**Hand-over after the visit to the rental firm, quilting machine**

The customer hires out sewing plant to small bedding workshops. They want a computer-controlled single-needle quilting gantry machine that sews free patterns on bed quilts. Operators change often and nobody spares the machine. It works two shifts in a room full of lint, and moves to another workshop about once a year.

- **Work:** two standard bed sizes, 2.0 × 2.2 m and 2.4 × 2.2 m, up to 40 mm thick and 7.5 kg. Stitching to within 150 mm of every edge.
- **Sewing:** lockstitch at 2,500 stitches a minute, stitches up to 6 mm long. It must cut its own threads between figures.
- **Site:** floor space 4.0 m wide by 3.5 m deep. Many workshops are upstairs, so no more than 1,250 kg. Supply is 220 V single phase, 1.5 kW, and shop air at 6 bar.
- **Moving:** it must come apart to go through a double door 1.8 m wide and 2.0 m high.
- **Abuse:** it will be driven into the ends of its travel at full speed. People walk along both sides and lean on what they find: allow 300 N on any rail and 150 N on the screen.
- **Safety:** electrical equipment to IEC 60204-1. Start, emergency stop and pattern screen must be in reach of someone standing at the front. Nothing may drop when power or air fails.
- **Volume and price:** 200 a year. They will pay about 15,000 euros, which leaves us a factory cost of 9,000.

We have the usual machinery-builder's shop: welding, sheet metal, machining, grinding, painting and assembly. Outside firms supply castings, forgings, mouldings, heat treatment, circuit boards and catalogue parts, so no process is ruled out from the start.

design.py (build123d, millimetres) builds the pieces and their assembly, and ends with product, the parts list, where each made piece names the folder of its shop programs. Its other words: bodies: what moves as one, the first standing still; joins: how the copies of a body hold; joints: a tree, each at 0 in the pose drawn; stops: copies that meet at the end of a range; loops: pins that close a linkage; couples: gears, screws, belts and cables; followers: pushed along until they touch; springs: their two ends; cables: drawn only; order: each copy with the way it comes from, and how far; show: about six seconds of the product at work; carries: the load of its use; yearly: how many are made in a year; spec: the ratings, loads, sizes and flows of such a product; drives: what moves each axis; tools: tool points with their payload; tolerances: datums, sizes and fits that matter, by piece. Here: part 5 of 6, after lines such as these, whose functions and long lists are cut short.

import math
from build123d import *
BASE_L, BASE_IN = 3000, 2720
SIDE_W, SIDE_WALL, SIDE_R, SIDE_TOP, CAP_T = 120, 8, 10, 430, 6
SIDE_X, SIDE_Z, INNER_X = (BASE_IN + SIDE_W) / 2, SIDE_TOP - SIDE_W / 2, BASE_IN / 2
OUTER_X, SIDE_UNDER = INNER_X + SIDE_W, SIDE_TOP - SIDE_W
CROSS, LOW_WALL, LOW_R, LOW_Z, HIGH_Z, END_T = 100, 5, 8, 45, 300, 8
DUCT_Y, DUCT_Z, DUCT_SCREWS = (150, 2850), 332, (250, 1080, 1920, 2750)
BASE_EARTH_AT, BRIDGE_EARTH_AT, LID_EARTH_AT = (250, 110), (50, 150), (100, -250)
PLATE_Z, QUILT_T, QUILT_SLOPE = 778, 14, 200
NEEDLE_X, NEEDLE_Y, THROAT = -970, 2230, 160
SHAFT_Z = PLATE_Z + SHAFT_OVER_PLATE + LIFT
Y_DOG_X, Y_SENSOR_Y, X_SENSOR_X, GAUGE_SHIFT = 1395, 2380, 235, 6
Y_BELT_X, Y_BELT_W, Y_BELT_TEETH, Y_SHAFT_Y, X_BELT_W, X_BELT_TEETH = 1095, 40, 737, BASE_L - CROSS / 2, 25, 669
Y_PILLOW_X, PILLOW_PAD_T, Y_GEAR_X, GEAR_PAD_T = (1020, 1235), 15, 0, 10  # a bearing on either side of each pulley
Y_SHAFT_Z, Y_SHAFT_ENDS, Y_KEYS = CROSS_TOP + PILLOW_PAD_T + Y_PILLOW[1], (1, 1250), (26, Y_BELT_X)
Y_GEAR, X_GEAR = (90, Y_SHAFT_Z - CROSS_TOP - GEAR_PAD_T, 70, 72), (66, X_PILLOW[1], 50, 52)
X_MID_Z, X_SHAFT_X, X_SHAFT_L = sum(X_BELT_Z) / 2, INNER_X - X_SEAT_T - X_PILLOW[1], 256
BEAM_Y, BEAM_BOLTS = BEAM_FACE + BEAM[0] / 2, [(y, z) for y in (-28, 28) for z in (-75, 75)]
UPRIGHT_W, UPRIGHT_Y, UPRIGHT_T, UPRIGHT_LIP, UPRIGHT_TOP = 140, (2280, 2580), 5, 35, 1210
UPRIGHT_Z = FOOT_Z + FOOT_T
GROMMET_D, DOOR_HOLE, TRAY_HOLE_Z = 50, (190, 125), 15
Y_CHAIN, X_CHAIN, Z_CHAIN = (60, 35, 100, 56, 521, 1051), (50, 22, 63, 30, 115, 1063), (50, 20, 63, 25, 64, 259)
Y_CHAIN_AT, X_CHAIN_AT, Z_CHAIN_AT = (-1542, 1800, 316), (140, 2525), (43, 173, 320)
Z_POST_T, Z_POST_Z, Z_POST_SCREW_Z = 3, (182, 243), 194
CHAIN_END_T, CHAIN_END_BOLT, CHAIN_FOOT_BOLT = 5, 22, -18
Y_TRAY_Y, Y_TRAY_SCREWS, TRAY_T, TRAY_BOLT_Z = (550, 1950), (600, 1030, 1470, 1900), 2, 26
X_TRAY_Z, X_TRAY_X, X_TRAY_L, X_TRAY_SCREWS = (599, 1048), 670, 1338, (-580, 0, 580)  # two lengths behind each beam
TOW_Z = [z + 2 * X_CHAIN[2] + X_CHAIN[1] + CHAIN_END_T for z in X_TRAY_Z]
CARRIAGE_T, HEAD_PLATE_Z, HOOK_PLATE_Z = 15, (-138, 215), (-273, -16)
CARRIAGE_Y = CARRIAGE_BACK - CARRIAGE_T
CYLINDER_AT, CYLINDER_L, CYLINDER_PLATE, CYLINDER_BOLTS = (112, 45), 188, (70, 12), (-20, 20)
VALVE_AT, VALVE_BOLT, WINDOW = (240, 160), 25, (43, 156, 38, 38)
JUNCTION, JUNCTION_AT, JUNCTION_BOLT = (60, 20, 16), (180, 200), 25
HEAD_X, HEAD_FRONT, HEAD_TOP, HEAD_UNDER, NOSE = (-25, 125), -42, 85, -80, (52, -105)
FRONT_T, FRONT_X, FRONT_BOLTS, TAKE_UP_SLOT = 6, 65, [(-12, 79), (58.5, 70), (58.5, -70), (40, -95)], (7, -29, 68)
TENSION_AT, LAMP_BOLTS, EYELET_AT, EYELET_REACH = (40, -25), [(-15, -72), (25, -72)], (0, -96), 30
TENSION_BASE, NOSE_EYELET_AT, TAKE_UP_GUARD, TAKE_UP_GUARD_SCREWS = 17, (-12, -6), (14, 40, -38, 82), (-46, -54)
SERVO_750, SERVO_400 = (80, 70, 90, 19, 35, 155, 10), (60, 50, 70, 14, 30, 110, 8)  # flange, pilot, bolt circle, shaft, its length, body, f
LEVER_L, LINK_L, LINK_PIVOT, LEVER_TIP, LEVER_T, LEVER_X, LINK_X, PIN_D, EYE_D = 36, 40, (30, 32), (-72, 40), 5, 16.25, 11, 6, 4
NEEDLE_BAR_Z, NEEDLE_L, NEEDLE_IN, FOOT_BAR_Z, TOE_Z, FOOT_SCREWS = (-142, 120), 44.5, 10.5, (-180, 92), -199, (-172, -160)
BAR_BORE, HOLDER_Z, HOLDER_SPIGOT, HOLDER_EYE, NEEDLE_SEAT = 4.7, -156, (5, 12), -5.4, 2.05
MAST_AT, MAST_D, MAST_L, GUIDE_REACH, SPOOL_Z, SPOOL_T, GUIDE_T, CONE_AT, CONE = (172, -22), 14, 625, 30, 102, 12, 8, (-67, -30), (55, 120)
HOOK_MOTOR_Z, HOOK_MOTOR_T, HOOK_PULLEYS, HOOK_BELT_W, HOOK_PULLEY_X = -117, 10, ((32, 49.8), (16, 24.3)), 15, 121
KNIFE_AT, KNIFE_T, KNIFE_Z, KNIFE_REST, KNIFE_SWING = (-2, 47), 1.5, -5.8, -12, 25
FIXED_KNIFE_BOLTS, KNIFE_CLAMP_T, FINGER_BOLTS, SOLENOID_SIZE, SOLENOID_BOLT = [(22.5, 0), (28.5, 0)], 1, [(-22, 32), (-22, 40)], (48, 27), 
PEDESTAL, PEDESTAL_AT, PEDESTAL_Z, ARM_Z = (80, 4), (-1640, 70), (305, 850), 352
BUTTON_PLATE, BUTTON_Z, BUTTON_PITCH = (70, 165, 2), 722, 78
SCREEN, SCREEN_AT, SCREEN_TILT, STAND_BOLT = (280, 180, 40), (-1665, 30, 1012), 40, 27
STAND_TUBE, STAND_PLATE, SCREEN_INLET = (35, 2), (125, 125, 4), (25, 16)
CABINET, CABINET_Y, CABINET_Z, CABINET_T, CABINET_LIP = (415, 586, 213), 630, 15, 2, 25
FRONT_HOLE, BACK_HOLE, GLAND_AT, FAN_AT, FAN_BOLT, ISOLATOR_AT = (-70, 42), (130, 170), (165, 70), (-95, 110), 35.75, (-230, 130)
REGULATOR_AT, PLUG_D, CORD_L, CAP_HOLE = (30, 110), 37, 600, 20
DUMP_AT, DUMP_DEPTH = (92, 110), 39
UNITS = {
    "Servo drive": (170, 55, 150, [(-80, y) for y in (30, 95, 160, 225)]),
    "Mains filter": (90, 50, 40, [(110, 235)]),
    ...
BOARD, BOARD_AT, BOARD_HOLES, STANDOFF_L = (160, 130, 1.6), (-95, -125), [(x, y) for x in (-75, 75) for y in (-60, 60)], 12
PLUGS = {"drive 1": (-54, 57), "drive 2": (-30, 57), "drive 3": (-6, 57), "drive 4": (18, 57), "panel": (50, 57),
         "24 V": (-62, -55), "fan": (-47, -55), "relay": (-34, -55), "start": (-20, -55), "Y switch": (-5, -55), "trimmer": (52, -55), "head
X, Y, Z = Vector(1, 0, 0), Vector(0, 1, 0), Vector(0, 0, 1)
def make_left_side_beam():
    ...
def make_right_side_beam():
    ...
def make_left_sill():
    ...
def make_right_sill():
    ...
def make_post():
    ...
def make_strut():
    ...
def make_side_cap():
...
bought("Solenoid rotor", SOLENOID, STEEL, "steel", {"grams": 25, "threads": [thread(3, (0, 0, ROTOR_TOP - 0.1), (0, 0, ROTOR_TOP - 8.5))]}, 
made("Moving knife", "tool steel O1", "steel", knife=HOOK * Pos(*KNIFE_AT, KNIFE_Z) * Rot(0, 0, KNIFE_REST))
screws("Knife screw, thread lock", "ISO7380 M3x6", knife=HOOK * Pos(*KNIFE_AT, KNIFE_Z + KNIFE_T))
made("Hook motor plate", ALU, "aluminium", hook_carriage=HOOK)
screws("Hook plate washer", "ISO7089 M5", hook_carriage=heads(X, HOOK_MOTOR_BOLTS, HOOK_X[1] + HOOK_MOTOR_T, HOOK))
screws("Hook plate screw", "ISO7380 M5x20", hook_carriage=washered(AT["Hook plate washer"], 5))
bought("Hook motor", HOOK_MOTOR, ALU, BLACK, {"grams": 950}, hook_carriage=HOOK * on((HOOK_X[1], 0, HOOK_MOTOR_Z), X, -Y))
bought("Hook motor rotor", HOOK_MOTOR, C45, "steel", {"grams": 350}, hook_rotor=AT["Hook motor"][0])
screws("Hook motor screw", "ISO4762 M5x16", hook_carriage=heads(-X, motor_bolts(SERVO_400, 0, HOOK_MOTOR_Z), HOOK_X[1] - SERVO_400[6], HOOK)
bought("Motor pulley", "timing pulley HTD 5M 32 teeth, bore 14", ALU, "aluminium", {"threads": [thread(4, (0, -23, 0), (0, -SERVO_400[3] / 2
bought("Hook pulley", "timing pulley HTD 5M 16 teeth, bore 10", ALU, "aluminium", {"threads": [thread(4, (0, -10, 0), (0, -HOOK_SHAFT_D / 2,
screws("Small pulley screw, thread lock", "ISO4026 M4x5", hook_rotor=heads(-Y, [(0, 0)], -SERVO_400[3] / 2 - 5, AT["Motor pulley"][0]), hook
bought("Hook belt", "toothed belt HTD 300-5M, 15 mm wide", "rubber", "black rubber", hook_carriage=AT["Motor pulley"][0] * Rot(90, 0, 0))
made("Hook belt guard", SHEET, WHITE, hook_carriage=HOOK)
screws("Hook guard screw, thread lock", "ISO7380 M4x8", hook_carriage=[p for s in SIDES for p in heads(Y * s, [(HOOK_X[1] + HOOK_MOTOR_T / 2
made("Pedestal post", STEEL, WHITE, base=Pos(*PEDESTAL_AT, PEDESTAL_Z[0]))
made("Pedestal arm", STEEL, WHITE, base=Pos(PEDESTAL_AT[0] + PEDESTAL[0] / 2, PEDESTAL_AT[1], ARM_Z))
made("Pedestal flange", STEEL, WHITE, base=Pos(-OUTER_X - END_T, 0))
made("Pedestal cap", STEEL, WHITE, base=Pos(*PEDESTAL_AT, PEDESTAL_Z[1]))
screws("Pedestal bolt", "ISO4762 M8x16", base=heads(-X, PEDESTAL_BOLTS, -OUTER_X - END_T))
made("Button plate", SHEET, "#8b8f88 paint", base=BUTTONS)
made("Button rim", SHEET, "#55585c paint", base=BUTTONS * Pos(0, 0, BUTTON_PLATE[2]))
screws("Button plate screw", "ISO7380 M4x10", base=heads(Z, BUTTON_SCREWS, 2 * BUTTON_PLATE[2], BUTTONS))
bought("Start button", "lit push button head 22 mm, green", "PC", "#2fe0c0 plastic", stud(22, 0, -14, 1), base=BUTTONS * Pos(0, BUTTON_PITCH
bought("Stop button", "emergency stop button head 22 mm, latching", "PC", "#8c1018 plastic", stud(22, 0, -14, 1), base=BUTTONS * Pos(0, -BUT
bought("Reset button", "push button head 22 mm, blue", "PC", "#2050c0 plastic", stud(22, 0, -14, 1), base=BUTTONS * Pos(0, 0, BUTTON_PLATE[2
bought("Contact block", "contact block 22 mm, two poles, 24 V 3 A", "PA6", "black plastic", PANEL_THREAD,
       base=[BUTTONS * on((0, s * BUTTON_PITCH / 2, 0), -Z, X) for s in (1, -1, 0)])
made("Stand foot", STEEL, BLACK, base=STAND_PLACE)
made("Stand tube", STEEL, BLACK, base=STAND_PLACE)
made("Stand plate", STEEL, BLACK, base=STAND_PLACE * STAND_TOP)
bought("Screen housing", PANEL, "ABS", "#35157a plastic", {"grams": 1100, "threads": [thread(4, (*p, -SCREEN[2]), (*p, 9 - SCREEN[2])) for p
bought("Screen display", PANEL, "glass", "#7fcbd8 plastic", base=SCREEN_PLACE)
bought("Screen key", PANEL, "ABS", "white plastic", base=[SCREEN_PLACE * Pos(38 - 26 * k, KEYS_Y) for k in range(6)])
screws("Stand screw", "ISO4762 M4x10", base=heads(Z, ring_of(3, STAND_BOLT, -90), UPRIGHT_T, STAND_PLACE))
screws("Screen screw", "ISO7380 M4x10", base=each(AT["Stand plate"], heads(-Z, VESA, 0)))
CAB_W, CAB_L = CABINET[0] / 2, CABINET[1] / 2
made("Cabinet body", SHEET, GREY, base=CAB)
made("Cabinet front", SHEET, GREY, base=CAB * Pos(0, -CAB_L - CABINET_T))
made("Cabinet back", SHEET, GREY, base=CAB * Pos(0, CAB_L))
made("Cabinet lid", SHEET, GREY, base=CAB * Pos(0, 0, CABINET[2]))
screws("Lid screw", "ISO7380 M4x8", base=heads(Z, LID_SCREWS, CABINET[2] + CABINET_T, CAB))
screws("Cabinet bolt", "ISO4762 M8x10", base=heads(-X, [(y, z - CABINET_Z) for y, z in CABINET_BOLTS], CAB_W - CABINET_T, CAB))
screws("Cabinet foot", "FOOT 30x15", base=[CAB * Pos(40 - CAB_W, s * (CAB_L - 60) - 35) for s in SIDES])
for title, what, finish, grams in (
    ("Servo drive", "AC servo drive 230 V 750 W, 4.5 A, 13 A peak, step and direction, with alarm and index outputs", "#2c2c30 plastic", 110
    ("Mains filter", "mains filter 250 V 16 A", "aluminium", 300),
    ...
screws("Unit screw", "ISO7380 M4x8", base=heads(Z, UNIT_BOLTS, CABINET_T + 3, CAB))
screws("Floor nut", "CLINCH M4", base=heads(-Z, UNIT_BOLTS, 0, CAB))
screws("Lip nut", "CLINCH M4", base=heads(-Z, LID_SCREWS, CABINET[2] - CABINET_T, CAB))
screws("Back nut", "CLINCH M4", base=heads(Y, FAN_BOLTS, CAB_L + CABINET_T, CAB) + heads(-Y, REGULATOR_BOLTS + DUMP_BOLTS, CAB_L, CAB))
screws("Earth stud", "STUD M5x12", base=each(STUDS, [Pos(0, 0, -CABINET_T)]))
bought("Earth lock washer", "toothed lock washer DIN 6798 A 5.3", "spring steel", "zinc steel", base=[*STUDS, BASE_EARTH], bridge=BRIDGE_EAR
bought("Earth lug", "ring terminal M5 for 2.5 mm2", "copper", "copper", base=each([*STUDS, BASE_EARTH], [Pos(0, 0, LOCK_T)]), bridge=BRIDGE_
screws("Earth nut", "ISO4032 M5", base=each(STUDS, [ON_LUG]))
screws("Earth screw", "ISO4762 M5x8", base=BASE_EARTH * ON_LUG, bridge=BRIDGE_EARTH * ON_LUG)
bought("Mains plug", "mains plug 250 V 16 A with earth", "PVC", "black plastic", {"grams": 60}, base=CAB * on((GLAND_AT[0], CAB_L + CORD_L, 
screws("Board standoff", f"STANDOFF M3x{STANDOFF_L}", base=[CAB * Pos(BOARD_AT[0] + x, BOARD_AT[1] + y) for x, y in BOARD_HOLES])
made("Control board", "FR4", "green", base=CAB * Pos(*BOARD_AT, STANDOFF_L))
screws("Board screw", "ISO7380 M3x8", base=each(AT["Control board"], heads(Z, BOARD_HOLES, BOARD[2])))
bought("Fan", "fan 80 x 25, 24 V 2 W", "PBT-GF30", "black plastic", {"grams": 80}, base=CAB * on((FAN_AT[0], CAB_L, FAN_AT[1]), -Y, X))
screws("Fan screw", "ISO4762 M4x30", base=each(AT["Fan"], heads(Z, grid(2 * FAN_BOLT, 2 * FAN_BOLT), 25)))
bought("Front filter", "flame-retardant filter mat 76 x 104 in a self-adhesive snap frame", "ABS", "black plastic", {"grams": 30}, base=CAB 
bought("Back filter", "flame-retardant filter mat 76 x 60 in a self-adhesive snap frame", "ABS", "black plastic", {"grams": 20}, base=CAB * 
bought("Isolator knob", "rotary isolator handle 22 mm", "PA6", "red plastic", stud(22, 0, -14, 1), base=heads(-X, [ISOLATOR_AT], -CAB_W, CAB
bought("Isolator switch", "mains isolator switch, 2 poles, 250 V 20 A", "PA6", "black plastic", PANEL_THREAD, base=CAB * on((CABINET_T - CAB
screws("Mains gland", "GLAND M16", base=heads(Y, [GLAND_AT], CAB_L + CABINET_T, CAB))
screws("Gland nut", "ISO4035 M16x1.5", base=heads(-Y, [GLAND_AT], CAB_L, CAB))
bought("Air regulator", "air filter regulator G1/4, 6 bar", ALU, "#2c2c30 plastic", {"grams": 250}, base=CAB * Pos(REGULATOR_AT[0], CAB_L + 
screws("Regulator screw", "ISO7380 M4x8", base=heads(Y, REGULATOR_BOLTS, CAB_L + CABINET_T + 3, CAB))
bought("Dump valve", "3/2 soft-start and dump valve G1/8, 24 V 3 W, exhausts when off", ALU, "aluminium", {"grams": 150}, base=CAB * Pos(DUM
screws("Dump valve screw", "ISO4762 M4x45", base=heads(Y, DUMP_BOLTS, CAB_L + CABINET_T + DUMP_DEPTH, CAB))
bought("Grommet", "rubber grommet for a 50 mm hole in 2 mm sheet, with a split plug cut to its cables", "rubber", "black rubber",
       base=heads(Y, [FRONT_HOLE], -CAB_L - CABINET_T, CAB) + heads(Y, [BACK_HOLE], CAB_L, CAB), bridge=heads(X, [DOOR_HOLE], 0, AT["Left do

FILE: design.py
bought("Cap grommet", "rubber grommet for a 20 mm hole in 5 mm plate", "rubber", "black rubber", base=AT["Pedestal cap"][0])
bought("Wall grommet", "rubber grommet for a 50 mm hole in 5 mm plate", "rubber", "black rubber", bridge=heads(-X, [(X_CHAIN_AT[1], z + TRAY_HOLE_Z) for z in X_TRAY_Z], -INNER_X))


def placed(name, piece):
    return [spot * piece for spot in AT[name]]


def fasteners(name):
    return placed(name, make_fastener(PIECES[name]["bought"]))


# ---- Joins and order of assembly
def copies(name, *numbers):
    return [f"{name}-{k}" for k in numbers or range(1, len(AT[name]) + 1)]


def put(name, way, travel, *numbers):
    return [{"put": copies(name, *numbers), "from": list(way), "travel": travel}]


def put_unit(names, way, travel, *numbers):
    """The parts of one bought unit go in together."""
    return [{"put": [c for name in names for c in copies(name, *numbers)], "from": list(way), "travel": travel}]


def fix(name, *numbers, travel=None, back=False):
    """Screws, nuts and pins come in along their own axes."""
    size = PIECES[name]["bought"].split()[-1].split("x")
    travel = travel or (float(size[1]) + 2 if len(size) > 1 else 20)
    ways = {}
    for copy in copies(name, *numbers):
        axis = Plane(AT[name][int(copy.rpartition("-")[2]) - 1]).z_dir * (-1 if back else 1)
        ways.setdefault(tuple(round(v, 4) + 0.0 for v in axis), []).append(copy)
    return [{"put": some, "from": list(way), "travel": travel} for way, some in ways.items()]


def first(name, *numbers):
    return [{"put": copies(name, *numbers)}]


def group(name, *steps):
    return [{"group": name, "steps": [step for some in steps for step in some]}]


def bring(name, way, travel):
    return [{"put": ["@" + name], "from": list(way), "travel": travel}]


def way_in(name, moves, *numbers):
    return [{"put": copies(name, *numbers), "path": [list(move) for move in moves]}]


def laid(name, how="wound"):
    # An endless belt is slipped over its pulley while it is slack, and the quilt is laid into the opened clips
    return [{"put": [copy], "in_place": how} for copy in copies(name)]


def earthed(k, way):
    return put("Earth lock washer", way, 20, k) + put("Earth lug", way, 20, k)


def span(a, b):
    return range(a, b + 1)


def joined(how, a, b):
    """Joins two lists of copies pair by pair; a single copy is joined to all of the other list."""
    return [[p, q, how] for p, q in zip(a * len(b) if len(a) == 1 else a, b * len(a) if len(b) == 1 else b)]


JOINS, ORDER = [], []
for k, (hand, s) in enumerate(zip(("Left", "Right"), SIDES), 1):  # all welds are MIG
    pair, beam, low = (2 * k - 1, 2 * k), copies(f"{hand} side beam"), copies(f"{hand} sill")
    JOINS += joined("weld", copies("Post", *pair) + copies("Strut", k), beam) + joined("weld", copies("Post", *pair) + copies("Strut", k), low)
    JOINS += joined("weld", copies("Side cap", *pair) + copies("Y rail pad", k), beam) + joined("weld", copies("Sole plate", *pair), copies("Post", *pair))
    ORDER += group(f"{hand} side frame", first(f"{hand} sill"), put("Post", -Y, 50, pair[0]), put("Post", Y, 50, pair[1]), put("Strut", Z, 50, k), put(f"{hand} side beam", Z, 50),
                   put("Side cap", -Y, 20, pair[0]), put("Side cap", Y, 20, pair[1]), put("Sole plate", -Z, 20, *pair), put("Y rail pad", Z, 20, k))
CROSS_MEMBERS = [("Lower cross member", 1, 1, 2), ("Front cross member", 1, 3, 4), ("Lower cross member", 2, 6, 5), ("Rear cross member", 1, 8, 7)]
for k, (title, n, left, right) in enumerate(CROSS_MEMBERS, 1):
    JOINS += joined("weld", copies("Cross end plate", left, right), copies(title, n))
    pads = put("Pillow pad", Z, 20) + put("Gearbox pad", Z, 20) if k == 4 else []
    ORDER += group(f"cross member {k}", first(title, n), put("Cross end plate", -X, 20, left), put("Cross end plate", X, 20, right), pads)
JOINS += joined("weld", copies("Pillow pad") + copies("Gearbox pad"), copies("Rear cross member"))
for hand, legs in (("Left", (1, 2)), ("Right", (3, 4))):
    JOINS += joined("weld", copies("Rest leg", *legs), copies(f"{hand} rest bar", 1))
    ORDER += group(f"{hand} rest", first(f"{hand} rest bar", 1), put("Rest leg", -Z, 30, *legs), put("Rest tab", Y, 20, *legs))
JOINS += joined("weld", copies("Rest leg", 5, 6, 7), copies("Left rest bar", 2) + copies("Right rest bar", 2, 2)) + joined("weld", copies("Rest tab"), copies("Rest leg"))
JOINS += joined("weld", copies("Left rest bar", 2) + copies("Right rest bar", 2), copies("Rear rest bar"))
ORDER += group("Rear rest", first("Rear rest bar"), put("Left rest bar", -X, 20, 2), put("Right rest bar", X, 20, 2), put("Rest leg", -Z, 30, 5, 6, 7), put("Rest tab", -Y, 20, 5, 6, 7))
for hand, posts, way in (("Left", (1,), X), ("Right", (2, 3), -X)):
    JOINS += joined("weld", copies("Guard post", *posts), copies(f"{hand} guard rail")) + joined("weld", copies("Guard arm", *posts), copies("Guard post", *posts))
    JOINS += joined("weld", copies("Guard flange", *posts), copies("Guard arm", *posts))
    end = put("Guard flange", -Y, 20, 4) if hand == "Left" else []
    ORDER += group(f"{hand} guard", first(f"{hand} guard rail"), put("Guard post", -Z, 30, *posts), put("Guard arm", -Z, 30, *posts), put("Guard flange", way, 20, *posts), end)
JOINS += joined("weld", copies("Guard flange", 4), copies("Left guard rail")) + joined("weld", copies("Clip strip"), copies("Side bar"))
for k, (hand, s) in enumerate(zip(("Left", "Right"), SIDES), 1):
    pair, wall = (2 * k - 1, 2 * k), copies(f"{hand} upright")
    JOINS += joined("weld", copies("End bar lug", pair[0]) + copies("End bar pad", k), copies("End bar", k)) + joined("weld", copies("End bar lug", pair[1]) + copies("End bar slide", k), copies("Slide riser", k))
    JOINS += joined("weld", copies(f"{hand} upright foot") + copies("Upright cap", k), wall) + joined("weld", copies("Y striker", *pair), copies(f"{hand} upright foot"))
    JOINS += joined("weld", copies("Beam end plate", *pair) + copies("X rail pad", *pair), copies(("Lower beam", "Upper beam")[k - 1]))
    JOINS += joined("weld", copies("Tensioner cheek", *pair), copies("Tensioner bracket", k))
    ORDER += group(f"tensioner {k}", first("Tensioner bracket", k), put("Tensioner cheek", -X, 20, pair[0]), put("Tensioner cheek", X, 20, pair[1]))
    ORDER += group(f"side bar {k}", first("Side bar", k), put("Clip strip", -X * s, 20, k))
    ORDER += group(f"slide {k}", first("End bar slide", k), put("Slide riser", Z, 20, k), put("End bar lug", Z, 20, pair[1]))
    ORDER += group(f"end bar {k}", first("End bar", k), put("End bar lug", Z, 20, pair[0]), put("End bar pad", Z, 20, k), bring(f"slide {k}", X, 420), fix("Slide screw", *pair))
    ORDER += group(f"{hand} upright", first(f"{hand} upright"), put(f"{hand} upright foot", -Z, 20), put("Y striker", -Z, 20, *pair), put("Upright cap", Z, 20, k), put("Lifting eye", Z, 20, k), put("X drive seat", -X, 20) if s > 0 else [])
    ORDER += group(f"beam {k}", first(("Lower beam", "Upper beam")[k - 1]), put("Beam end plate", -X, 20, pair[0]), put("Beam end plate", X, 20, pair[1]), put("X rail pad", -Y, 20, *pair),
                   put("Y clamp pad", -Z, 20) if k == 1 else [])
JOINS += joined("weld", copies("X drive seat"), copies("Right upright")) + joined("weld", copies("Chain box"), copies("Left door")) + joined("weld", copies("Y clamp pad"), copies("Lower beam"))
JOINS += joined("weld", copies("Lifting eye"), copies("Upright cap")) + joined("weld", copies("Top rail leg"), copies("Top rail")) + joined("weld", copies("Top rail cap") + copies("Top rail foot"), 2 * copies("Top rail leg"))
JOINS += joined("weld", copies("Pedestal cap") + copies("Pedestal arm"), copies("Pedestal post")) + joined("weld", copies("Pedestal flange"), copies("Pedestal arm"))
JOINS += joined("weld", copies("Cabinet front") + copies("Cabinet back"), copies("Cabinet body")) + joined("weld", copies("Foot cup"), copies("Presser foot"))
JOINS += joined("press", copies("Bush") + copies("Link stud") + copies("Foot guide pin"), copies("Head housing")) + joined("press", copies("Main bearing inner"), copies("Main shaft"))
JOINS += joined("press", copies("Hook bearing inner"), copies("Hook shaft")) + joined("press", copies("Needle holder"), copies("Needle bar")) + joined("press", copies("Wrist bush"), copies("Needle rod"))
JOINS += joined("press", copies("Head dowel"), copies("Lift plate")) + joined("press", copies("Hook dowel"), copies("Hook carriage")) + joined("press", copies("Beam dowel"), copies("Beam end plate", 1, 1, 2, 2, 3, 3, 4, 4))
JOINS += joined("press", copies("Crank pin") + copies("Lever pin") + copies("Needle bearing"), copies("Crank") + copies("Take-up lever") + copies("Needle rod") + copies("Take-up lever"))
JOINS += joined("press", copies("Front rock pin") + copies("Rear rock pin"), copies("Rock crank") + copies("Rear rock crank")) + joined("press", copies("Board standoff") + copies("Floor nut") + copies("Lip nut"), copies("Cabinet body"))
JOINS += joined("press", copies("Earth stud"), copies("Cabinet body") + copies("Cabinet lid")) + joined("press", copies("Back nut"), copies("Cabinet back"))
JOINS += joined("press", copies("Tray nut"), 2 * copies("Y chain tray") + copies("X chain tray", 2, 2, 4, 4))
JOINS += joined("glue", copies("Main bearing outer", 1), copies("Head housing"))  # anaerobic retaining compound, as the crank's load on this ring reverses at each stitch
JOINS += joined("weld", copies("Stand foot") + copies("Stand plate"), copies("Stand tube"))
JOINS += joined("glue", copies("Screen display") + copies("Screen key"), copies("Screen housing"))  # parts of the bought panel, which its maker fixes inside it
JOINS += joined("glue", copies("Cabinet foot"), copies("Cabinet body")) + joined("glue", copies("Front filter") + copies("Back filter"), copies("Cabinet front") + copies("Cabinet back")) + joined("glue", copies("Guide eyelet") + copies("Take-up eyelet"), copies("Thread guide") + copies("Take-up lever")) + joined("rests", copies("Thread cone"), copies("Spool tray"))

MAIN_BEARING, HOOK_BEARING = ("Main bearing inner", "Main bearing outer"), ("Hook bearing inner", "Hook bearing outer")
for steps in (
    group("top rail", first("Top rail"), put("Top rail leg", -X, 20, 1), put("Top rail leg", X, 20, 2), put("Top rail cap", Z, 20), put("Top rail foot", -Z, 20)),
    group("pedestal", first("Pedestal post"), put("Pedestal cap", Z, 20), put("Pedestal arm", X, 20), put("Pedestal flange", X, 20)),
    group("cabinet", first("Cabinet body"), put("Cabinet front", -Y, 20), put("Cabinet back", Y, 20), put("Board standoff", -Z, 20), put("Earth stud", -Z, 20, 1), fix("Floor nut"), fix("Back nut"),
          way_in("Lip nut", [(0, 0, -10), (40, 0, 0), (0, 0, 30)], 1, 2), way_in("Lip nut", [(0, 0, -10), (-40, 0, 0), (0, 0, 30)], 3, 4), put("Cabinet foot", -Z, 20)),
    group("lid", first("Cabinet lid"), put("Earth stud", Z, 20, 2), earthed(2, -Z), fix("Earth nut", 2)),
    group("Y tray", first("Y chain tray"), fix("Tray nut", 1, 2)), *[group(f"X tray {k}", first("X chain tray", k), fix("Tray nut", k + 1, k + 2)) for k in (2, 4)],
    *[group(f"{axis} stop {k}", first(f"{axis} stop", k), put(f"{axis} buffer", way * (1 if k % 2 else -1), 15, k)) for axis, way, count in (("Y", Y, 4), ("X", X, 8)) for k in span(1, count)],
    group("left door", first("Left door"), put("Chain box", -X, 20), put("Grommet", X, 20, 3)),
    group("stand", first("Stand tube"), put("Stand foot", -Z, 20), put("Stand plate", Z, 40)),
    group("tray", first("Spool tray"), fix("Spool pin")), group("guide", first("Thread guide"), put("Guide eyelet", Z, 15)),
    # Base
    [{"put": ["@Left side frame"]}], bring("cross member 1", X, 50), bring("cross member 2", X, 50), bring("cross member 3", X, 50), bring("cross member 4", X, 50),
    bring("Right side frame", X, 50), fix("Cross member bolt"), fix("Foot lock nut"), put("Levelling foot", -Z, 100),
    put("Cable duct", -X, 30), fix("Duct screw"), put("Cable saddle", Z, 70), fix("Saddle screw"), put("Cable rest", -X, 30), fix("Cable rest screw"), earthed(3, -X), fix("Earth screw", 1),
    bring("Y tray", -X, 30), fix("Tray screw, thread lock", *span(1, 4)), put("Switch dog", Z, 20, 1, 2), fix("Dog screw, thread lock", *span(1, 4)),
    put("Y rail", Z, 20), fix("Y rail screw", travel=32), put("Y block", Y, 560, 2, 4), put("Y block", -Y, 2300, 1, 3), *[bring(f"Y stop {k}", Z, 30) for k in span(1, 4)], fix("Y stop screw"),
    # Y drive
    *[group(f"half shaft {k}", first("Cross shaft", k), put("Y key", Z, 20, 2 * k - 1)) for k in (1, 2)],
    group("Y drive", put_unit(("Y gear motor", "Y gear output"), Z, 20), bring("half shaft 1", -X, 60), bring("half shaft 2", X, 60),
          put_unit(("Y pillow block", "Y bearing insert"), -X, 270, 1), put_unit(("Y pillow block", "Y bearing insert"), X, 270, 2), put("Y key", Z, 20, 2, 4),
          put("Y pulley", -X, 210, 1), put("Y pulley", X, 210, 2), fix("Pulley set screw, thread lock", 1, 2), fix("Insert set screw, thread lock", 1, 2)),
    bring("Y drive", Z, 100), fix("Pillow washer", *span(1, 4)), fix("Pillow bolt", *span(1, 4)), fix("Y gearbox screw", travel=95), bring("tensioner 1", Z, 30), bring("tensioner 2", Z, 30), fix("Tensioner screw"),
    fix("Tension bolt", 1, 2), fix("Tension nut", 1, 2, travel=55), fix("Fork lock nut", 1, 2, travel=35, back=True), put("Y idler fork", Y, 30), laid("Y belt"), put_unit(("Y idler", "Y idler hub"), Y, 60), fix("Y idler axle, thread lock"),
    put_unit(("Y pillow block", "Y bearing insert"), -X, 50, 3), put_unit(("Y pillow block", "Y bearing insert"), X, 50, 4), fix("Pillow washer", *span(5, 8)), fix("Pillow bolt", *span(5, 8)),
    fix("Insert set screw, thread lock", 3, 4), way_in("Nip guard", [(-48, 0, 0), (0, 0, 120)], 1), way_in("Nip guard", [(48, 0, 0), (0, 0, 120)], 2), fix("Nip guard screw"),
    # Bridge
    bring("Left upright", Z, 50), bring("Right upright", Z, 50), fix("Y block screw"), bring("beam 1", -Y, 300), bring("beam 2", Z, 250), fix("Beam bolt, thread lock"), fix("Beam dowel"),
    fix("Y slot washer"), fix("Y slot screw"), put("Wall grommet", -X, 20),
    way_in("Y clamp plate", [(0, 0, -10), (90, 0, 0)]), fix("Y clamp washer", travel=10), fix("Y clamp screw"), earthed(4, Z), fix("Earth screw", 2),
    put("Shoe", -Y, 100), fix("Shoe screw, thread lock"), put("Switch nut", Z, 20, 1), put("Switch nut", -Z, 20, 2), put("Home switch", Z, 60, 1),
    put("X rail", -Y, 20), fix("X rail screw", travel=27), way_in("X block", [(-460, 0, 0), (0, -60, 0)], 2, 4, 6, 8), way_in("X block", [(-300, 0, 0), (0, -60, 0)], 1, 3, 5, 7),
    *[bring(f"X stop {k}", -Y, 30) for k in span(1, 8)], fix("X stop screw"), put("Switch dog", -Y, 20, 3, 4), fix("Dog screw, thread lock", *span(5, 8)),
    put("X chain tray", Y, 30, 1, 3), bring("X tray 2", Y, 30), bring("X tray 4", Y, 30), fix("Tray screw, thread lock", *span(5, 16)),
    way_in("X cable chain", [(0, 0, 35), (0, 120, 0)]), fix("Chain foot screw", *span(3, 6), travel=40),
    # X drive
    group("X drive", first("Upright shaft"), put("X key", -X, 20, 2), put_unit(("X gear motor", "X gear output"), Z, 180),
          put_unit(("X pillow block", "X bearing insert"), -Z, 100, 1), put_unit(("X pillow block", "X bearing insert"), Z, 100, 2), put("X key", -X, 20, 1, 3),
          put("X pulley", -Z, 60, 1), put("X pulley", Z, 60, 2), fix("Pulley set screw, thread lock", 3, 4), fix("Insert set screw, thread lock", 5, 6)),
    bring("X drive", -X, 100), fix("Pillow washer", *span(9, 12), travel=100), fix("Pillow bolt", *span(9, 12), travel=100), fix("X gearbox screw", travel=80), put("X drive guard", -X, 100), fix("X guard screw, thread lock"),
    fix("Tension bolt", 3, 4), fix("Tension nut", 3, 4, travel=55), fix("Fork lock nut", 3, 4, travel=35, back=True), put("X idler fork", X, 30), laid("X belt"), put_unit(("X idler", "X idler hub"), X, 60), fix("X idler axle, thread lock"),
    # Hook unit
    group("hook spindle", first("Hook shaft"), put_unit(HOOK_BEARING, -X, 30, 1), put_unit(HOOK_BEARING, X, 45, 2)),
    group("hook plate", first("Needle plate"), put("Fixed knife", -Z, 10), put("Knife clamp", -Z, 10), fix("Fixed knife screw")),
    group("hook carriage", first("Hook carriage"), fix("Hook dowel")),
    group("hook unit", first("Hook housing"), bring("hook spindle", X, 90), put_unit(("Rotary hook", "Bobbin basket", "Bobbin case"), -X, 30), fix("Hook set screw, thread lock"),
          put("Basket finger", Z, 20), fix("Finger screw"), put_unit(("Trimmer solenoid", "Solenoid rotor"), -Z, 30), fix("Solenoid screw"), put("Moving knife", Z, 10), fix("Knife screw, thread lock"),
          bring("hook plate", Z, 20), fix("Needle plate screw"), bring("hook carriage", Y, 20), fix("Hook housing screw"), put("Tow arm", Y, 20, 1), fix("Tow arm screw, thread lock", 1, 2)),
    bring("hook unit", -Y, 260), fix("X block screw", *span(1, 16), travel=24), put("X clamp block", Z, 60, 1), way_in("X clamp plate", [(0, 10, 0), (0, 0, 60)], 1), fix("Hook clamp washer"), fix("Hook clamp screw, thread lock"),
    group("hook drive", first("Hook motor plate"), put_unit(("Hook motor", "Hook motor rotor"), -X, 40), fix("Hook motor screw"), put("Motor pulley", X, 30), fix("Small pulley screw, thread lock", 1, travel=25)),
    put("Hook disc spring", X, 40), bring("hook drive", X, 40), fix("Hook plate washer"), fix("Hook plate screw"), put("Hook pulley", X, 30), fix("Small pulley screw, thread lock", 2, travel=12), laid("Hook belt"), put("Hook belt guard", X, 60), fix("Hook guard screw, thread lock"),
    bring("top rail", Z, 50), fix("Top rail screw, thread lock"),
    # Head carriage
    group("carriage", first("Head carriage"), put("Tow arm", Y, 20, 2), fix("Tow arm screw, thread lock", 3, 4), put("Home switch", -Y, 60, 2), put("Switch nut", -Y, 30, 3), put("Switch nut", Y, 30, 4),
          put("Z rail", -Y, 20), fix("Z rail screw", travel=23), put("Z chain post", -Y, 20), fix("Z post screw, thread lock")),
    group("lower stop", first("Lift stop", 1), fix("Depth lock nut"), fix("Depth screw")), group("upper stop", first("Lift stop", 2), put("Z buffer", -Z, 15)),
    group("lift plate", first("Lift plate"), fix("Head dowel"), put("Lift striker", Y, 20), fix("Striker screw, thread lock")),
    bring("carriage", -Y, 260), fix("X block screw", *span(17, 32), travel=24), put("X clamp block", -Z, 60, 2), way_in("X clamp plate", [(0, 10, 0), (0, 0, -60)], 2), fix("Head clamp screw, thread lock", travel=80),
    way_in("Z block", [(0, 0, -150), (0, -60, 0)], 1, 3), way_in("Z block", [(0, 0, 70), (0, -60, 0)], 2, 4), bring("lower stop", -Y, 30), bring("upper stop", -Y, 30), fix("Lift stop screw"),
    bring("lift plate", -Y, 40), fix("Z block screw", travel=18),
    put("Lift valve", -Y, 30), fix("Valve screw"), put("Junction box", -Y, 30), fix("Junction box screw"),
    # Sewing head
    group("spindle", first("Main shaft"), put_unit(MAIN_BEARING, -X, 50, 1), put_unit(MAIN_BEARING, X, 50, 2)),
    group("front rock crank", first("Rock crank"), put("Front rock pin", -X, 15)), group("rear rock crank", first("Rear rock crank"), put("Rear rock pin", -X, 20)),
    group("take-up", first("Take-up lever"), put("Needle bearing", X, 12, 2), put("Take-up eyelet", X, 10), put("Take-up link", -X, 10), put("Lever pin", -X, 20)),
    group("rod", first("Needle rod"), put("Needle bearing", -X, 12, 1), put("Wrist bush", -X, 12)), group("crank", first("Crank"), bring("take-up", -X, 20), bring("rod", -X, 20), put("Crank pin", -X, 35)),
    group("needle bar", first("Needle bar"), put("Needle holder", -Z, 20)), group("foot", first("Presser foot"), put("Foot cup", -Z, 10)),
    group("sewing head", first("Head housing"), put("Bush", -Z, 25, 1, 3), put("Bush", Z, 25, 2, 4), put("Bush", -X, 25, 5), put("Bush", X, 60, 6), put("Link stud", -X, 90), bring("spindle", X, 120),
          bring("rear rock crank", -X, 90), put("Eccentric", -X, 90), put("Hop rod", -X, 80), bring("front rock crank", -X, 60), put("Rock shaft", X, 130), put("Set collar", X, 20), fix("Rock shaft screw, thread lock", travel=20),
          bring("crank", -X, 70), fix("Crank set screw, thread lock", travel=35), fix("Eccentric set screw, thread lock"), put("Slide block", -X, 50), put("Foot bar block", -X, 50), put("Foot bar collar", -X, 50), put("Foot spring", -X, 50),
          put("Needle bar clamp", -X, 50), put("Foot bar", -Z, 210), put("Foot guide pin", -Z, 70), bring("needle bar", -Z, 250), fix("Needle bar screw, thread lock"), fix("Foot bar screw, thread lock"),
          put("Needle", -Z, 20), fix("Needle screw"), bring("foot", -Z, 40), fix("Presser foot screw", travel=8.5), put("Thread eyelet", -Z, 10, 2),
          put("Main disc spring", X, 60), put("Motor lantern", X, 50), put("Coupling", X, 80), put_unit(("Needle motor", "Needle motor rotor"), X, 50), fix("Needle motor screw"), fix("Coupling set screw, thread lock", travel=15),
          put("Z chain bracket", Z, 20), fix("Z bracket screw, thread lock"), put("Z chain end", Y, 20), fix("Chain end screw, thread lock", 3, 4), put("Face cover", -X, 30), fix("Face cover screw")),
    bring("sewing head", -Y, 150), fix("Head screw", travel=125), put("Cylinder plate", Z, 20), fix("Cylinder plate screw"), put("Cylinder rod nut", Z, 20), put("Cylinder nut", -Z, 20), put_unit(("Lift cylinder", "Cylinder rod"), Z, 180),
    put("Front plate", -Y, 40), fix("Front plate screw, thread lock"), put("Thread tensioner", -Y, 10), put("Thread eyelet", -Y, 10, 1), put("Work lamp", -Y, 10), fix("Lamp screw"),
    put("Take-up guard", -Y, 50), fix("Take-up guard screw, thread lock"),
    # Chains and covers
    put("Z cable chain", Z, 350), fix("Chain foot screw", 7, 8), put("X chain end", -X, 60), fix("Tow screw, thread lock"), put("Belt cover", Y, 250), fix("Belt cover screw"),
    put("Carriage cover", -Y, 130), fix("Carriage cover screw, thread lock"), put("Oil cup", Z, 10), fix("Mast stud, thread lock"), put("Thread mast", Z, 20),
    bring("tray", Z, 600), fix("Tray set screw, thread lock"), bring("guide", Z, 30), fix("Guide set screw, thread lock"), put("Thread cone", Z, 90),
    bring("left door", -X, 30), put("Right door", X, 20), fix("Door screw, thread lock"),
    way_in("Y cable chain", [(0, -120, 0), (0, 0, 150)]), fix("Chain foot screw", 1, 2), put("Y chain end", Y, 260), fix("Chain end screw, thread lock", 1, 2),
    # Rests and cloth frame
    bring("Left rest", -Y, 30), bring("Right rest", -Y, 30), bring("Rear rest", Y, 30), fix("Rest washer"), fix("Rest bolt"),
    put("Slot nut", -X, 100, 1, 2), put("Slot nut", X, 350, 3, 4), bring("side bar 1", -Y, 3200), bring("side bar 2", -Y, 3200), fix("Side bar bolt", travel=60), bring("end bar 1", Z, 60), bring("end bar 2", Z, 60), fix("Lug screw"),
    put("Clip spacer", Z, 20), put_unit(("Clip base", "Clip lever"), Z, 20), fix("Side clip screw", travel=70), fix("End clip screw", travel=70), fix("Slide clip screw", travel=70),
    # Cabinet, pedestal and guards
    group("wired cabinet", [{"put": ["@cabinet"]}], way_in("Fan", [(0, -10, 0), (0, 0, 160)]), fix("Fan screw"), put("Grommet", -Y, 20, 1), put("Grommet", Y, 20, 2), put("Mains gland", Y, 15),
          way_in("Gland nut", [(0, -15, 0), (-20, 0, 0), (0, 0, 180)]), put("Isolator knob", -X, 20), way_in("Isolator switch", [(40, 0, 0), (0, 0, 130)]), put("Air regulator", Y, 20), fix("Regulator screw"),
          put("Dump valve", Y, 20), fix("Dump valve screw"), put("Front filter", -Y, 20), put("Back filter", Y, 20),
          *[put(title, Z, 220) for title in UNITS], fix("Unit screw", travel=220), earthed(1, Z), fix("Earth nut", 1), put("Control board", Z, 220), fix("Board screw", travel=220)),
    bring("wired cabinet", -X, 50), way_in("Cabinet bolt", [(-40, 0, 0), (0, 0, 170)]), bring("lid", Z, 25), fix("Lid screw"), put("Mains plug", -X, 50),
    bring("pedestal", -X, 30), fix("Pedestal bolt"), group("buttons", first("Button plate"), put("Start button", -Y, 20), put("Stop button", -Y, 20), put("Reset button", -Y, 20), put("Contact block", Y, 20)), bring("buttons", -Y, 60), put("Button rim", -Y, 30), fix("Button plate screw"),
    put("Cap grommet", Z, 20), bring("stand", Z, 30), fix("Stand screw"), put_unit(("Screen housing", "Screen display", "Screen key"), Z, 30), fix("Screen screw"), bring("Left guard", -X, 30), bring("Right guard", X, 30), fix("Guard bolt"), laid("Quilt", "opened"),
):
    ORDER += steps


def spot(frame, *point):
    return list((frame * Pos(*point)).position)


def joint(name, kind, parent, child, at, axis, limits=None):
    return {"name": name, "type": kind, "on": parent, "moves": child, "at": at, "axis": list(axis), **({"range": list(limits)} if limits else {})}


# ---- Cables. A cable is a list of corners, each on its body.
def run(body, *points, frame=Pos()):
    """Corners on one body; a fourth number is the radius of the bend there."""
    return [(body, (frame * Pos(*p[:3])).position, sum(p[3:])) for p in points]


def lane(corners, offset):
    """One cable of a bundle, offset from the bundle's centre line."""
    offset, ways, result = Vector(offset), [(b[1] - a[1]).normalized() for a, b in zip(corners, corners[1:])], []
    for (body, point, r), a, b in zip(corners, [ways[0], *ways], [*ways, ways[-1]]):
        mitred = offset - a * (offset.dot(a + b) / a.dot(a + b))
        result.append((body, point + mitred, r and r - offset.dot((b - a * a.dot(b)).normalized())))
        offset = mitred - b * mitred.dot(b)
    return result


def cable(d, *runs, finish="black rubber"):
    """Rounds each corner to 3.2 diameters at least."""
    corners, through = [corner for some in runs for corner in some], []
    ways = [(b[1] - a[1]).normalized() for a, b in zip(corners, corners[1:])]
    for (body, point, r), a, b in zip(corners, [ways[0], *ways], [*ways, ways[-1]]):
        lead = max(r, 3.2 * d) * math.tan(math.radians(a.get_angle(b)) / 2)
        for at, way in ((point - a * lead, a), (point + b * lead, b)):
            if not through or (at - Vector(through[-1][1])).length > 0.6:
                through.append([body, [round(v, 1) for v in at], [round(v, 3) + 0.0 for v in way]])
    return {"d": d, "finish": finish, "through": through}


def terminal(name, end, aside=0, k=0):
    length, _, h, places = UNITS[name]
    return places[k][0] + end * (length / 2 - 15), places[k][1] + aside, CABINET_T + h


def plug(name):
    return BOARD_AT[0] + PLUGS[name][0], BOARD_AT[1] + PLUGS[name][1], STANDOFF_L + BOARD[2]


def arch(a, b, z):
    return run("base", a, (*a[:2], z), (*b[:2], z), b, frame=CAB)


def chain_run(size, place, fixed, moving):
    """The centre line of a chain, from its fixed end to its moving end."""
    _, h, r, _, lower, upper = size
    return run(fixed, (0, 0, h / 2), (lower + r, 0, h / 2, r), (lower + r, 0, h / 2 + 2 * r, r), frame=place) + run(moving, (lower - upper, 0, h / 2 + 2 * r), frame=place)


LANE, DOOR_Y, DOOR_Z = 8.5, UPRIGHT_Y[0] + DOOR_HOLE[0], UPRIGHT_Z + DOOR_HOLE[1]
Y_RUN_Z, UNDER_TRAY, TURN_Y = Y_CHAIN_AT[2] + Y_CHAIN[1] / 2, Y_CHAIN_AT[2] - 100, Y_TRAY_Y[1] + 90
Y_LOOP = run("base", (Y_CHAIN_AT[0], 1300, UNDER_TRAY), (Y_CHAIN_AT[0], TURN_Y, UNDER_TRAY, 55), (Y_CHAIN_AT[0], TURN_Y, Y_RUN_Z, 55)) + chain_run(Y_CHAIN, AT["Y cable chain"][0], "base", "bridge")
Y_LOOP += run("bridge", (Y_CHAIN_AT[0], DOOR_Y, Y_RUN_Z + 2 * Y_CHAIN[2], 38), (Y_CHAIN_AT[0], DOOR_Y, DOOR_Z, 39), (-INNER_X - UPRIGHT_W + 6, DOOR_Y, DOOR_Z))


def to_bridge(start, column, row, outside=False):
    """From the cabinet through the Y chain into the left upright, in one of the bundle's four columns and three rows."""
    u, v = (column - 1.5) * LANE, (row - 1) * LANE
    x, z = BACK_HOLE[0] + u, BACK_HOLE[1] + v
    if outside:
        first_leg = [start, (start[0] + 35, *start[1:]), (x, CAB_L + 130, z)]
    elif start[2] > 100:
        first_leg = [(start[0] + 9, start[1], start[2] - 4), (start[0] + 45, start[1], start[2] - 4), (x - 45, start[1], z), (x, start[1], z), (x, CAB_L + 130, z)]
    else:
        first_leg = [start, (*start[:2], z), (x, start[1] + 60, z), (x, CAB_L + 130, z)]
    return run("base", *first_leg, frame=CAB) + lane(Y_LOOP, (u, 0, v))


def to_tray(corners, level, aside):
    """On through the upright's wall into the tray behind a beam."""
    _, (_, y, z), _ = corners[-1]
    x, tray = -INNER_X - 75 + aside, (X_CHAIN_AT[1] + aside, X_TRAY_Z[level] + X_CHAIN[1] / 2)
    return corners + run("bridge", (x, y, z), (x, *tray), (20 - INNER_X, *tray))


def to_carriage(corners, level, aside):
    return to_tray(corners, level, aside) + lane(chain_run(X_CHAIN, AT["X cable chain"][level], "bridge", ("hook_carriage", "head_carriage")[level]), (0, aside, 0))


def to_head_carriage(corners, aside):
    """Over the upper beam and through the carriage's window."""
    y, z, x = X_CHAIN_AT[1] - NEEDLE_Y + aside, TOW_Z[1] - CHAIN_END_T - X_CHAIN[1] / 2 - SHAFT_Z, WINDOW[0] - aside
    return to_carriage(corners, 1, aside) + run("head_carriage", (145, y, z), (100, y, WINDOW[1]), (x, y, WINDOW[1]), frame=HEAD)


def to_hook(corners, aside):
    """Over the lower belt, and forward past the carriage's left edge."""
    y, z, x = X_CHAIN_AT[1] - NEEDLE_Y + aside, TOW_Z[0] - CHAIN_END_T - X_CHAIN[1] / 2 - PLATE_Z, -16 - aside
    return to_carriage(corners, 0, aside) + run("hook_carriage", (140, y, z), (80, y, -21), (x, y, -21), frame=HOOK)


def z_loop(x, level, on_to=None):
    """Up the post, through the Z chain, and on along the head's top from this level."""
    y, post = Z_END_Y + CHAIN_END_T + Z_CHAIN[1] / 2, run("head_carriage", (x, Z_RUN_Y, Z_POST_Z[1] + 15), (x, Z_CHAIN_AT[1] - Z_CHAIN[1] / 2, Z_CHAIN_AT[2] - 20), frame=HEAD)
    return post + lane(chain_run(Z_CHAIN, AT["Z cable chain"][0], "head_carriage", "head"), (x - Z_CHAIN_AT[0], 0, 0)) + run("head", (x, y, level), on_to or (92, 27, level), frame=HEAD)

def from_box(start, low, x):
    return run("head_carriage", (start, BOX_Y, BOX_Z - JUNCTION[1] / 2), (start, BOX_Y, low), (x, Z_RUN_Y, low), frame=HEAD)


def out_of_front(start, u, v, z):
    x, low = FRONT_HOLE[0] + u, FRONT_HOLE[1] + v
    return run("base", start, (*start[:2], z), (x, v - 240, z), (x, v - 240, low), (x, -CAB_L - 55, low), frame=CAB)


def to_y_motor(start, k, plug_y, plug_x):
    """Behind the front cross member, along the duct, and in front of the rear cross member."""
    z, x, rear = DUCT_Z + 5 - 10 * k, INNER_X - 14, BASE_L - CROSS - 6
    return out_of_front(start, 13, 5 - 10 * k, 190 - 9 * k) + run(
        "base", (-OUTER_X - 60, 220, z - 170), (30 - INNER_X, 220, z - 170), (-1200, CROSS + 6, z), (x - 110, CROSS + 6, z), (x - 45, DUCT_Y[0] + 10, z), (x, DUCT_Y[0] + 60, z),
        (x, DUCT_Y[1] - 50, z), (x - 110, rear, z), (Y_GEAR_X + 140, rear, z), (Y_GEAR_X + 140, plug_y, Y_SHAFT_Z), (Y_GEAR_X + plug_x, plug_y, Y_SHAFT_Z))


def to_x_motor(corners, aside, plug_y, plug_z):
    y, z = X_CHAIN_AT[1] + 24 + aside, X_TRAY_Z[0] + 5
    tray = to_tray(corners, 0, aside)
    return tray + run("bridge", (-1240, y, z), (X_SHAFT_X, y, z), (X_SHAFT_X, y, z + 45), (X_SHAFT_X, plug_y, plug_z - 40), (X_SHAFT_X, plug_y, plug_z))


def up_pedestal(start, u, v, x, y, z):
    return out_of_front(start, u, v, z) + run("base", (PEDESTAL_AT[0] + x, PEDESTAL_AT[1] + y, 110))


def power(k):
    return terminal("Servo drive", 1, 12, k)


def feedback(k):
    return terminal("Servo drive", 1, -12, k)

def into_lug(k, body, straight):
    """The last run of an earth wire, into the barrel of its lug."""
    return run(body, (LUG_REACH + straight, 0, 2.6), (LUG_REACH, 0, 2.6), frame=AT["Earth lug"][k])


LUG_Z, EARTH_WIRE, LEAD_Y = CABINET_T + LOCK_T + 2.6, "#9ab828 plastic", HEAD_FRONT - FRONT_T - 4
Z_RUN_Y, BOX_Y, AIR = CARRIAGE_Y - Z_CHAIN[1] / 2, CARRIAGE_Y - JUNCTION[2] / 2, "#3a78c8 plastic"
BOX_X, BOX_Z, BOX_FACE = *JUNCTION_AT, CARRIAGE_Y - JUNCTION[2]
PORT_X, PORT_Y, LOW_PORT = VALVE_AT[0] - 19, CARRIAGE_Y - 14, HEAD_PLATE_Z[1] + CYLINDER_PLATE[1] + 14
X_PLUG_Y, Y_PLUG_Y, GUIDE_Z = BEAM_Y + X_GEAR[0] / 2 + 30 + SERVO_400[5], Y_SHAFT_Y - Y_GEAR[0] / 2 - 30 - SERVO_750[5], SERVO_750[0] / 2 + MAST_L - 20
TAKE_UP_EYE = (HEAD.inverse() * AT["Take-up lever"][0] * Pos(LEVER_X + LEVER_T / 2, *LEVER_TIP)).position
NEEDLE_EYE, DISC_Y, EYELET_Y = HOLDER_Z + NEEDLE_IN + 5.5 - NEEDLE_L, FRONT_Y - TENSION_BASE - 4, HEAD_FRONT - FRONT_T - EYELET_REACH
AIR_Y = CAB_L + CABINET_T + 24

# Supply rails
#   220 V AC, 16 A: plug and cord, isolator, breaker with earth-leakage trip, filter; then the power supply, and through the contactor the four servo drives (13 A peak each).
#   24 V DC, 6.5 A from the power supply: control board, safety relay, and through the board panel, sensors, lamp and fan. The board makes 5 V and 3.3 V.
#   Safe 24 V, 2.5 A through the safety relay's contacts: dump valve, and through the board lift valve, trimmer and tension release.
#   Air, 6 bar from the regulator: through the dump valve to lift valve and cylinder.
# Motors, each with a power cable (3 phases and earth, 1.5 or 0.75 mm2) and an encoder cable to its drive, all rated for chains at 7.5 diameters
#   Y, 750 W: drive 1, by the duct. X, 400 W: drive 2, by the Y chain and the lower tray.
#   Hook, 400 W: drive 3, by the Y chain and the lower X chain. Needle, 750 W: drive 4, by the Y, upper X and Z chains.
# Inputs and outputs of the board
#   A cable to each drive: step, direction and enable, and back its own alarm. Drives 3 and 4 also send back their encoders' index pulses, stretched to 1 ms.
#   Both of these motors turn once a stitch, so each index marks one angle. After every switch-on or stop the head is lifted, both shafts run to their
#   index, and the stored offsets give needle-up and the hook's timing; while sewing, an index that comes out of step stops the machine.
#   Head cable to the junction box: X switch, cylinder sensor, thread-break sensor, lift valve 0.13 A, lamp 0.13 A, tension release 0.25 A.
#   Trimmer cable: solenoid 2 A and its sensor. Y switch, start button, panel (RS-485) and fan have a cable each.
# The stop button opens both channels of the safety relay, which drops the contactor and the safe 24 V: the servos and the knife are dead, the air
#   is let off, and the pilot check keeps the head from falling. The blue button on the pedestal resets the relay, and starts nothing.
# Earth: from the cord to the terminal strip, and from there by a wire each to cabinet, lid, base and bridge; head and hook unit by their motors' earth cores.
CABLES = [
    # Mains and earth
    cable(9, run("base", (GLAND_AT[0], CAB_L + CORD_L, PLUG_D / 2 - CABINET_Z), (GLAND_AT[0], CAB_L + CORD_L - 30, PLUG_D / 2 - CABINET_Z), (GLAND_AT[0], CAB_L + CORD_L - 110, 5 - CABINET_Z), (GLAND_AT[0], CAB_L + 190, 5 - CABINET_Z), (GLAND_AT[0], CAB_L + 70, GLAND_AT[1]), (GLAND_AT[0], 200, GLAND_AT[1]), (178, 140, GLAND_AT[1]),
                 (178, -212, GLAND_AT[1]), (0, -212, GLAND_AT[1]), (-110, ISOLATOR_AT[0] + 14, ISOLATOR_AT[1] - 10), (57 - CAB_W, ISOLATOR_AT[0] + 14, ISOLATOR_AT[1] - 10), frame=CAB)),
    cable(7, run("base", (57 - CAB_W, ISOLATOR_AT[0] + 14, 136), (85, ISOLATOR_AT[0] + 14, 136), (*terminal("Circuit breaker", -1)[:2], 136), terminal("Circuit breaker", -1), frame=CAB)),
    cable(7, arch(terminal("Circuit breaker", 1), terminal("Mains filter", 1), 105)),
    cable(7, arch(terminal("Mains filter", -1, 8), terminal("Contactor", -1, 8), 118)),
    cable(5, arch(terminal("Mains filter", -1, -8), terminal("Power supply", 1), 127)),
    cable(7, arch(terminal("Contactor", 1, 8), terminal("Terminal strip", 1), 135)),
    *[cable(6, arch(terminal("Terminal strip", -1, 12 - 7 * k), terminal("Servo drive", -1, 12, k), 182 + 7 * k)) for k in range(4)],
    cable(3, arch(terminal("Terminal strip", 1, -12), (EARTH_AT[0] + 45, EARTH_AT[1], LUG_Z), 60), run("base", (EARTH_AT[0] + LUG_REACH, EARTH_AT[1], LUG_Z), frame=CAB), finish=EARTH_WIRE),
    cable(3, run("base", (57 - CAB_W, ISOLATOR_AT[0] - 12, ISOLATOR_AT[1]), (30, ISOLATOR_AT[0] - 12, ISOLATOR_AT[1]), (*terminal("Terminal strip", -1, -15)[:2], 100), terminal("Terminal strip", -1, -15), frame=CAB), finish=EARTH_WIRE),
    cable(3, run("base", terminal("Terminal strip", 1, -6), (*terminal("Terminal strip", 1, -6)[:2], 150), (40, -190, 160), (40, -270, 160), (145, LID_EARTH_AT[1], 160), frame=CAB), into_lug(1, "base", 25), finish=EARTH_WIRE),
    cable(3, out_of_front(terminal("Terminal strip", -1, -12), 2, -13, 75), run("base", (-1700, BASE_EARTH_AT[0], 50)), into_lug(2, "base", 35), finish=EARTH_WIRE),
    cable(4, to_bridge(terminal("Terminal strip", 1, 14), 1, 0), run("bridge", (-Y_DOG_X, DOOR_Y + LANE, DOOR_Z + LANE / 2), (-Y_DOG_X, DOOR_Y - 5, UPRIGHT_Z + 40)), into_lug(3, "bridge", 20), finish=EARTH_WIRE),
    # 24 V and signals in the cabinet
    cable(4, arch(terminal("Power supply", -1, -20), plug("24 V"), 60)),
    cable(4, arch(terminal("Power supply", -1, 20), terminal("Safety relay", -1, -4), 128)),
    cable(3, arch(terminal("Safety relay", 1, 4), terminal("Contactor", 1, -10), 124)),
    cable(4, arch(terminal("Safety relay", -1, 4), plug("relay"), 144)),
    cable(3, run("base", terminal("Safety relay", -1), (*terminal("Safety relay", -1)[:2], BACK_HOLE[1] + LANE), *[(BACK_HOLE[0] - LANE / 2, y, BACK_HOLE[1] + LANE) for y in (130, CAB_L + 65)],
                 *[(DUMP_AT[0], y, DUMP_AT[1] - 35) for y in (CAB_L + 65, CAB_L + CABINET_T + DUMP_DEPTH - 1)], frame=CAB)),
    *[cable(5, arch(plug(f"drive {k + 1}"), terminal("Servo drive", -1, -12, k), 167 + 5 * k)) for k in range(4)],
    cable(3, arch(plug("fan"), (FAN_AT[0], CAB_L - 12, FAN_AT[1] + 40), 163)),
    # Pedestal
    cable(6, up_pedestal(plug("panel"), -11, 6, -22, 14, 100), run("base", (PEDESTAL_AT[0] - 22, PEDESTAL_AT[1] + 14, 790), (*PEDESTAL_AT, 830), (*PEDESTAL_AT, 986)), run("base", (*SCREEN_INLET, 20 - SCREEN[2]), frame=SCREEN_PLACE)),
    *[cable(d, up_pedestal(start, u, v, x, 22, z), run("base", (PEDESTAL_AT[0] + x, PEDESTAL_AT[1] + 22, level), (PEDESTAL_AT[0] + x, PEDESTAL_AT[1], level)))
      for d, start, u, v, x, z, level in ((4, plug("start"), -9, -7, -5, 85, BUTTON_Z + BUTTON_PITCH / 2), (5, terminal("Safety relay", 1, -4), 1, 0, 5, 152, BUTTON_Z - BUTTON_PITCH / 2),
                                         (3, terminal("Safety relay", 1), 7, 10, 12, 157, BUTTON_Z))],
    # Y and X axes
    cable(8, to_y_motor(power(0), 0, Y_PLUG_Y + 42, 52)),
    cable(6, to_y_motor(feedback(0), 1, Y_PLUG_Y + 13, 50)),
    cable(7, to_x_motor(to_bridge(power(1), 3, 0), 8.5, X_PLUG_Y - 42, X_MID_Z - 42)),
    cable(6, to_x_motor(to_bridge(feedback(1), 2, 0), 16, X_PLUG_Y - 13, X_MID_Z - 40)),
    cable(4, to_bridge(plug("Y switch"), 3, 2), run("bridge", (-Y_DOG_X, DOOR_Y - LANE, DOOR_Z - 1.5 * LANE), (-Y_DOG_X, Y_SENSOR_Y, DOOR_Z - 1.5 * LANE), (-Y_DOG_X, Y_SENSOR_Y, SIDE_TOP + 78))),
    # Hook unit
    cable(7, to_hook(to_bridge(power(2), 3, 1), 0), run("hook_carriage", (-16, 90, -21), (-16, 90, -190), (32, 0, -190), (32, 0, HOOK_MOTOR_Z - 42), frame=HOOK)),
    cable(6, to_hook(to_bridge(feedback(2), 2, 1), -7.5), run("hook_carriage", (-8.5, 80, -21), (-8.5, 80, -180), (3, 0, -180), (3, 0, HOOK_MOTOR_Z - 40), frame=HOOK)),
    cable(5, to_hook(to_bridge(plug("trimmer"), 2, 2), -14), run("hook_carriage", (-2, 108, -21), (-2, 86, -38), (KNIFE_AT[0], KNIFE_AT[1] + SOLENOID_SIZE[0] / 2, -38), frame=HOOK)),
    # Sewing head
    cable(8, to_head_carriage(to_bridge(power(3), 0, 0), 13), run("head_carriage", (30, Z_RUN_Y, WINDOW[1]), frame=HEAD), z_loop(30, 94),
          run("head", (150, 27, 94), (205, 14, 56), (280, 0, 47), (MOTOR_X + SERVO_750[5] - 54, 0, 47), frame=HEAD)),
    cable(6, to_head_carriage(to_bridge(feedback(3), 0, 1), 4), run("head_carriage", (39, Z_RUN_Y, WINDOW[1]), frame=HEAD), z_loop(39, 102),
          run("head", (155, 27, 102), (215, 20, 66), (265, 10, 66), (300, 0, 82), (MOTOR_X + SERVO_750[5] - 13, 0, 82), (MOTOR_X + SERVO_750[5] - 13, 0, 50), frame=HEAD), finish="#c9cbbf plastic"),
    cable(7, to_head_carriage(to_bridge(plug("head"), 0, 2), -4), run("head_carriage", (47, 78, WINDOW[1]), (88, 78, BOX_Z), (122, BOX_Y, BOX_Z), (BOX_X - JUNCTION[0] / 2, BOX_Y, BOX_Z), frame=HEAD)),
    cable(3, run("head_carriage", (BOX_X + JUNCTION[0] / 2, BOX_Y, BOX_Z), (VALVE_AT[0] - 8, BOX_Y, BOX_Z), frame=HEAD)),
    cable(4, run("head_carriage", (BOX_X + 12, BOX_FACE, BOX_Z), (BOX_X + 12, 60, BOX_Z), (X_SENSOR_X, 60, 150), (X_SENSOR_X, 60, HEAD_BEAM_Z), (X_SENSOR_X, THROAT - 78, HEAD_BEAM_Z), frame=HEAD)),
    cable(3, run("head_carriage", (BOX_X - 12, BOX_FACE, BOX_Z), (BOX_X - 12, 62, BOX_Z), (BOX_X - 12, CYLINDER_AT[1], 340), (CYLINDER_AT[0] + 19, CYLINDER_AT[1], 340), frame=HEAD)),
    cable(3, from_box(BOX_X - 10, 174, 47), z_loop(47, 108), run("head", *[(HEAD_X[1] + 3, y, z) for y, z in ((27, 108), (27, 66), (LEAD_Y, 66), (LEAD_Y, TENSION_AT[1]))], (TENSION_AT[0] + 12, LEAD_Y, TENSION_AT[1]), frame=HEAD)),
    cable(3, from_box(BOX_X, 168, 54), z_loop(54, 113, (54, 57, HEAD_TOP + 2.5)),
          run("head", (-70, 57, HEAD_TOP + 2.5), (-88, LEAD_Y, 55), *[(LAMP_BOLTS[0][0] - x, LEAD_Y, LAMP_BOLTS[0][1]) for x in (27, 9)], frame=HEAD)),
    # Air
    cable(6, run("base", (REGULATOR_AT[0] + 20, AIR_Y, REGULATOR_AT[1]), (DUMP_AT[0] - 15, AIR_Y, DUMP_AT[1]), frame=CAB), finish=AIR),
    cable(6, to_head_carriage(to_bridge((DUMP_AT[0] + 15, AIR_Y, DUMP_AT[1]), 1, 1, outside=True), -12),
          run("head_carriage", (55, PORT_Y, WINDOW[1]), (120, PORT_Y, VALVE_AT[1]), (PORT_X, PORT_Y, VALVE_AT[1]), frame=HEAD), finish=AIR),
    *[cable(6, run("head_carriage", (PORT_X, PORT_Y, z), (PORT_X - 20, PORT_Y, z), (PORT_X - 20, y, z), (x, CYLINDER_AT[1], port), (CYLINDER_AT[0] + 32, CYLINDER_AT[1], port), frame=HEAD), finish=AIR)
      for z, y, x, port in ((VALVE_AT[1] + 14, 52, 185, LOW_PORT), (VALVE_AT[1] - 14, 36, 178, LOW_PORT + CYLINDER_L - 28))],
    # Needle thread: cone, guide, tension discs, take-up lever, front and nose eyelets, needle holder, needle
    cable(0.4, run("head", (CONE_AT[0] + 11, CONE_AT[1], SPOOL_Z + SPOOL_T + CONE[1] - 4), (MAST_AT[0] - GUIDE_REACH, MAST_AT[1], GUIDE_Z - 4), (MAST_AT[0] - GUIDE_REACH, MAST_AT[1], GUIDE_Z + GUIDE_T + 3), (MAST_AT[0] - GUIDE_REACH, MAST_AT[1] - 11, GUIDE_Z + GUIDE_T + 3),
                   (TENSION_AT[0] + 8, DISC_Y, TENSION_AT[1] - 8), (TENSION_AT[0] - 8, DISC_Y, TENSION_AT[1] - 8), (TENSION_AT[0] - 14, DISC_Y, TENSION_AT[1] + 14), frame=HEAD),
          run("take_up", *[tuple(TAKE_UP_EYE + X * s * LEVER_T) for s in (1, -1)], frame=HEAD), run("head", *[(EYELET_AT[0], EYELET_Y, EYELET_AT[1] + s * 6) for s in (1, -1)], frame=HEAD),
          run("head", *[(NOSE_EYELET_AT[0], NOSE_EYELET_AT[1] + s * 6, NOSE[1] - EYELET_REACH) for s in (-1, 1)], frame=HEAD),
          run("needle_bar", (HOLDER_EYE, 0, HOLDER_Z + 5), (HOLDER_EYE, 0, HOLDER_Z - 2), (-2, 0, NEEDLE_EYE), (5, 0, NEEDLE_EYE), frame=HEAD), finish="white fabric"),
]

if __name__ == "__main__":
    assembly = Compound(children=[
        *placed("Left side beam", make_left_side_beam()),  # Left side beam
        *placed("Right side beam", make_right_side_beam()),  # Right side beam
        *placed("Left sill", make_left_sill()),  # Left sill
        *placed("Right sill", make_right_sill()),  # Right sill
        *placed("Post", make_post()),  # Post
        *placed("Strut", make_strut()),  # Strut
        *placed("Side cap", make_side_cap()),  # Side cap
        *placed("Sole plate", make_sole_plate()),  # Sole plate
        *placed("Y rail pad", make_y_rail_pad()),  # Y rail pad
        *placed("Levelling foot", make_levelling_foot()),  # Levelling foot
        *fasteners("Foot lock nut"),  # Foot lock nut
        *placed("Lower cross member", make_lower_cross_member()),  # Lower cross member
        *placed("Front cross member", make_front_cross_member()),  # Front cross member
        *placed("Rear cross member", make_rear_cross_member()),  # Rear cross member
        *placed("Cross end plate", make_cross_end_plate()),  # Cross end plate
        *fasteners("Cross member bolt"),  # Cross member bolt
        *placed("Left rest bar", make_left_rest_bar()),  # Left rest bar
        *placed("Right rest bar", make_right_rest_bar()),  # Right rest bar
        *placed("Rear rest bar", make_rear_rest_bar()),  # Rear rest bar
        *placed("Rest leg", make_rest_leg()),  # Rest leg
        *placed("Rest tab", make_rest_tab()),  # Rest tab
        *fasteners("Rest washer"),  # Rest washer
        *fasteners("Rest bolt"),  # Rest bolt
        *placed("Left guard rail", make_left_guard_rail()),  # Left guard rail
        *placed("Right guard rail", make_right_guard_rail()),  # Right guard rail
        *placed("Guard post", make_guard_post()),  # Guard post
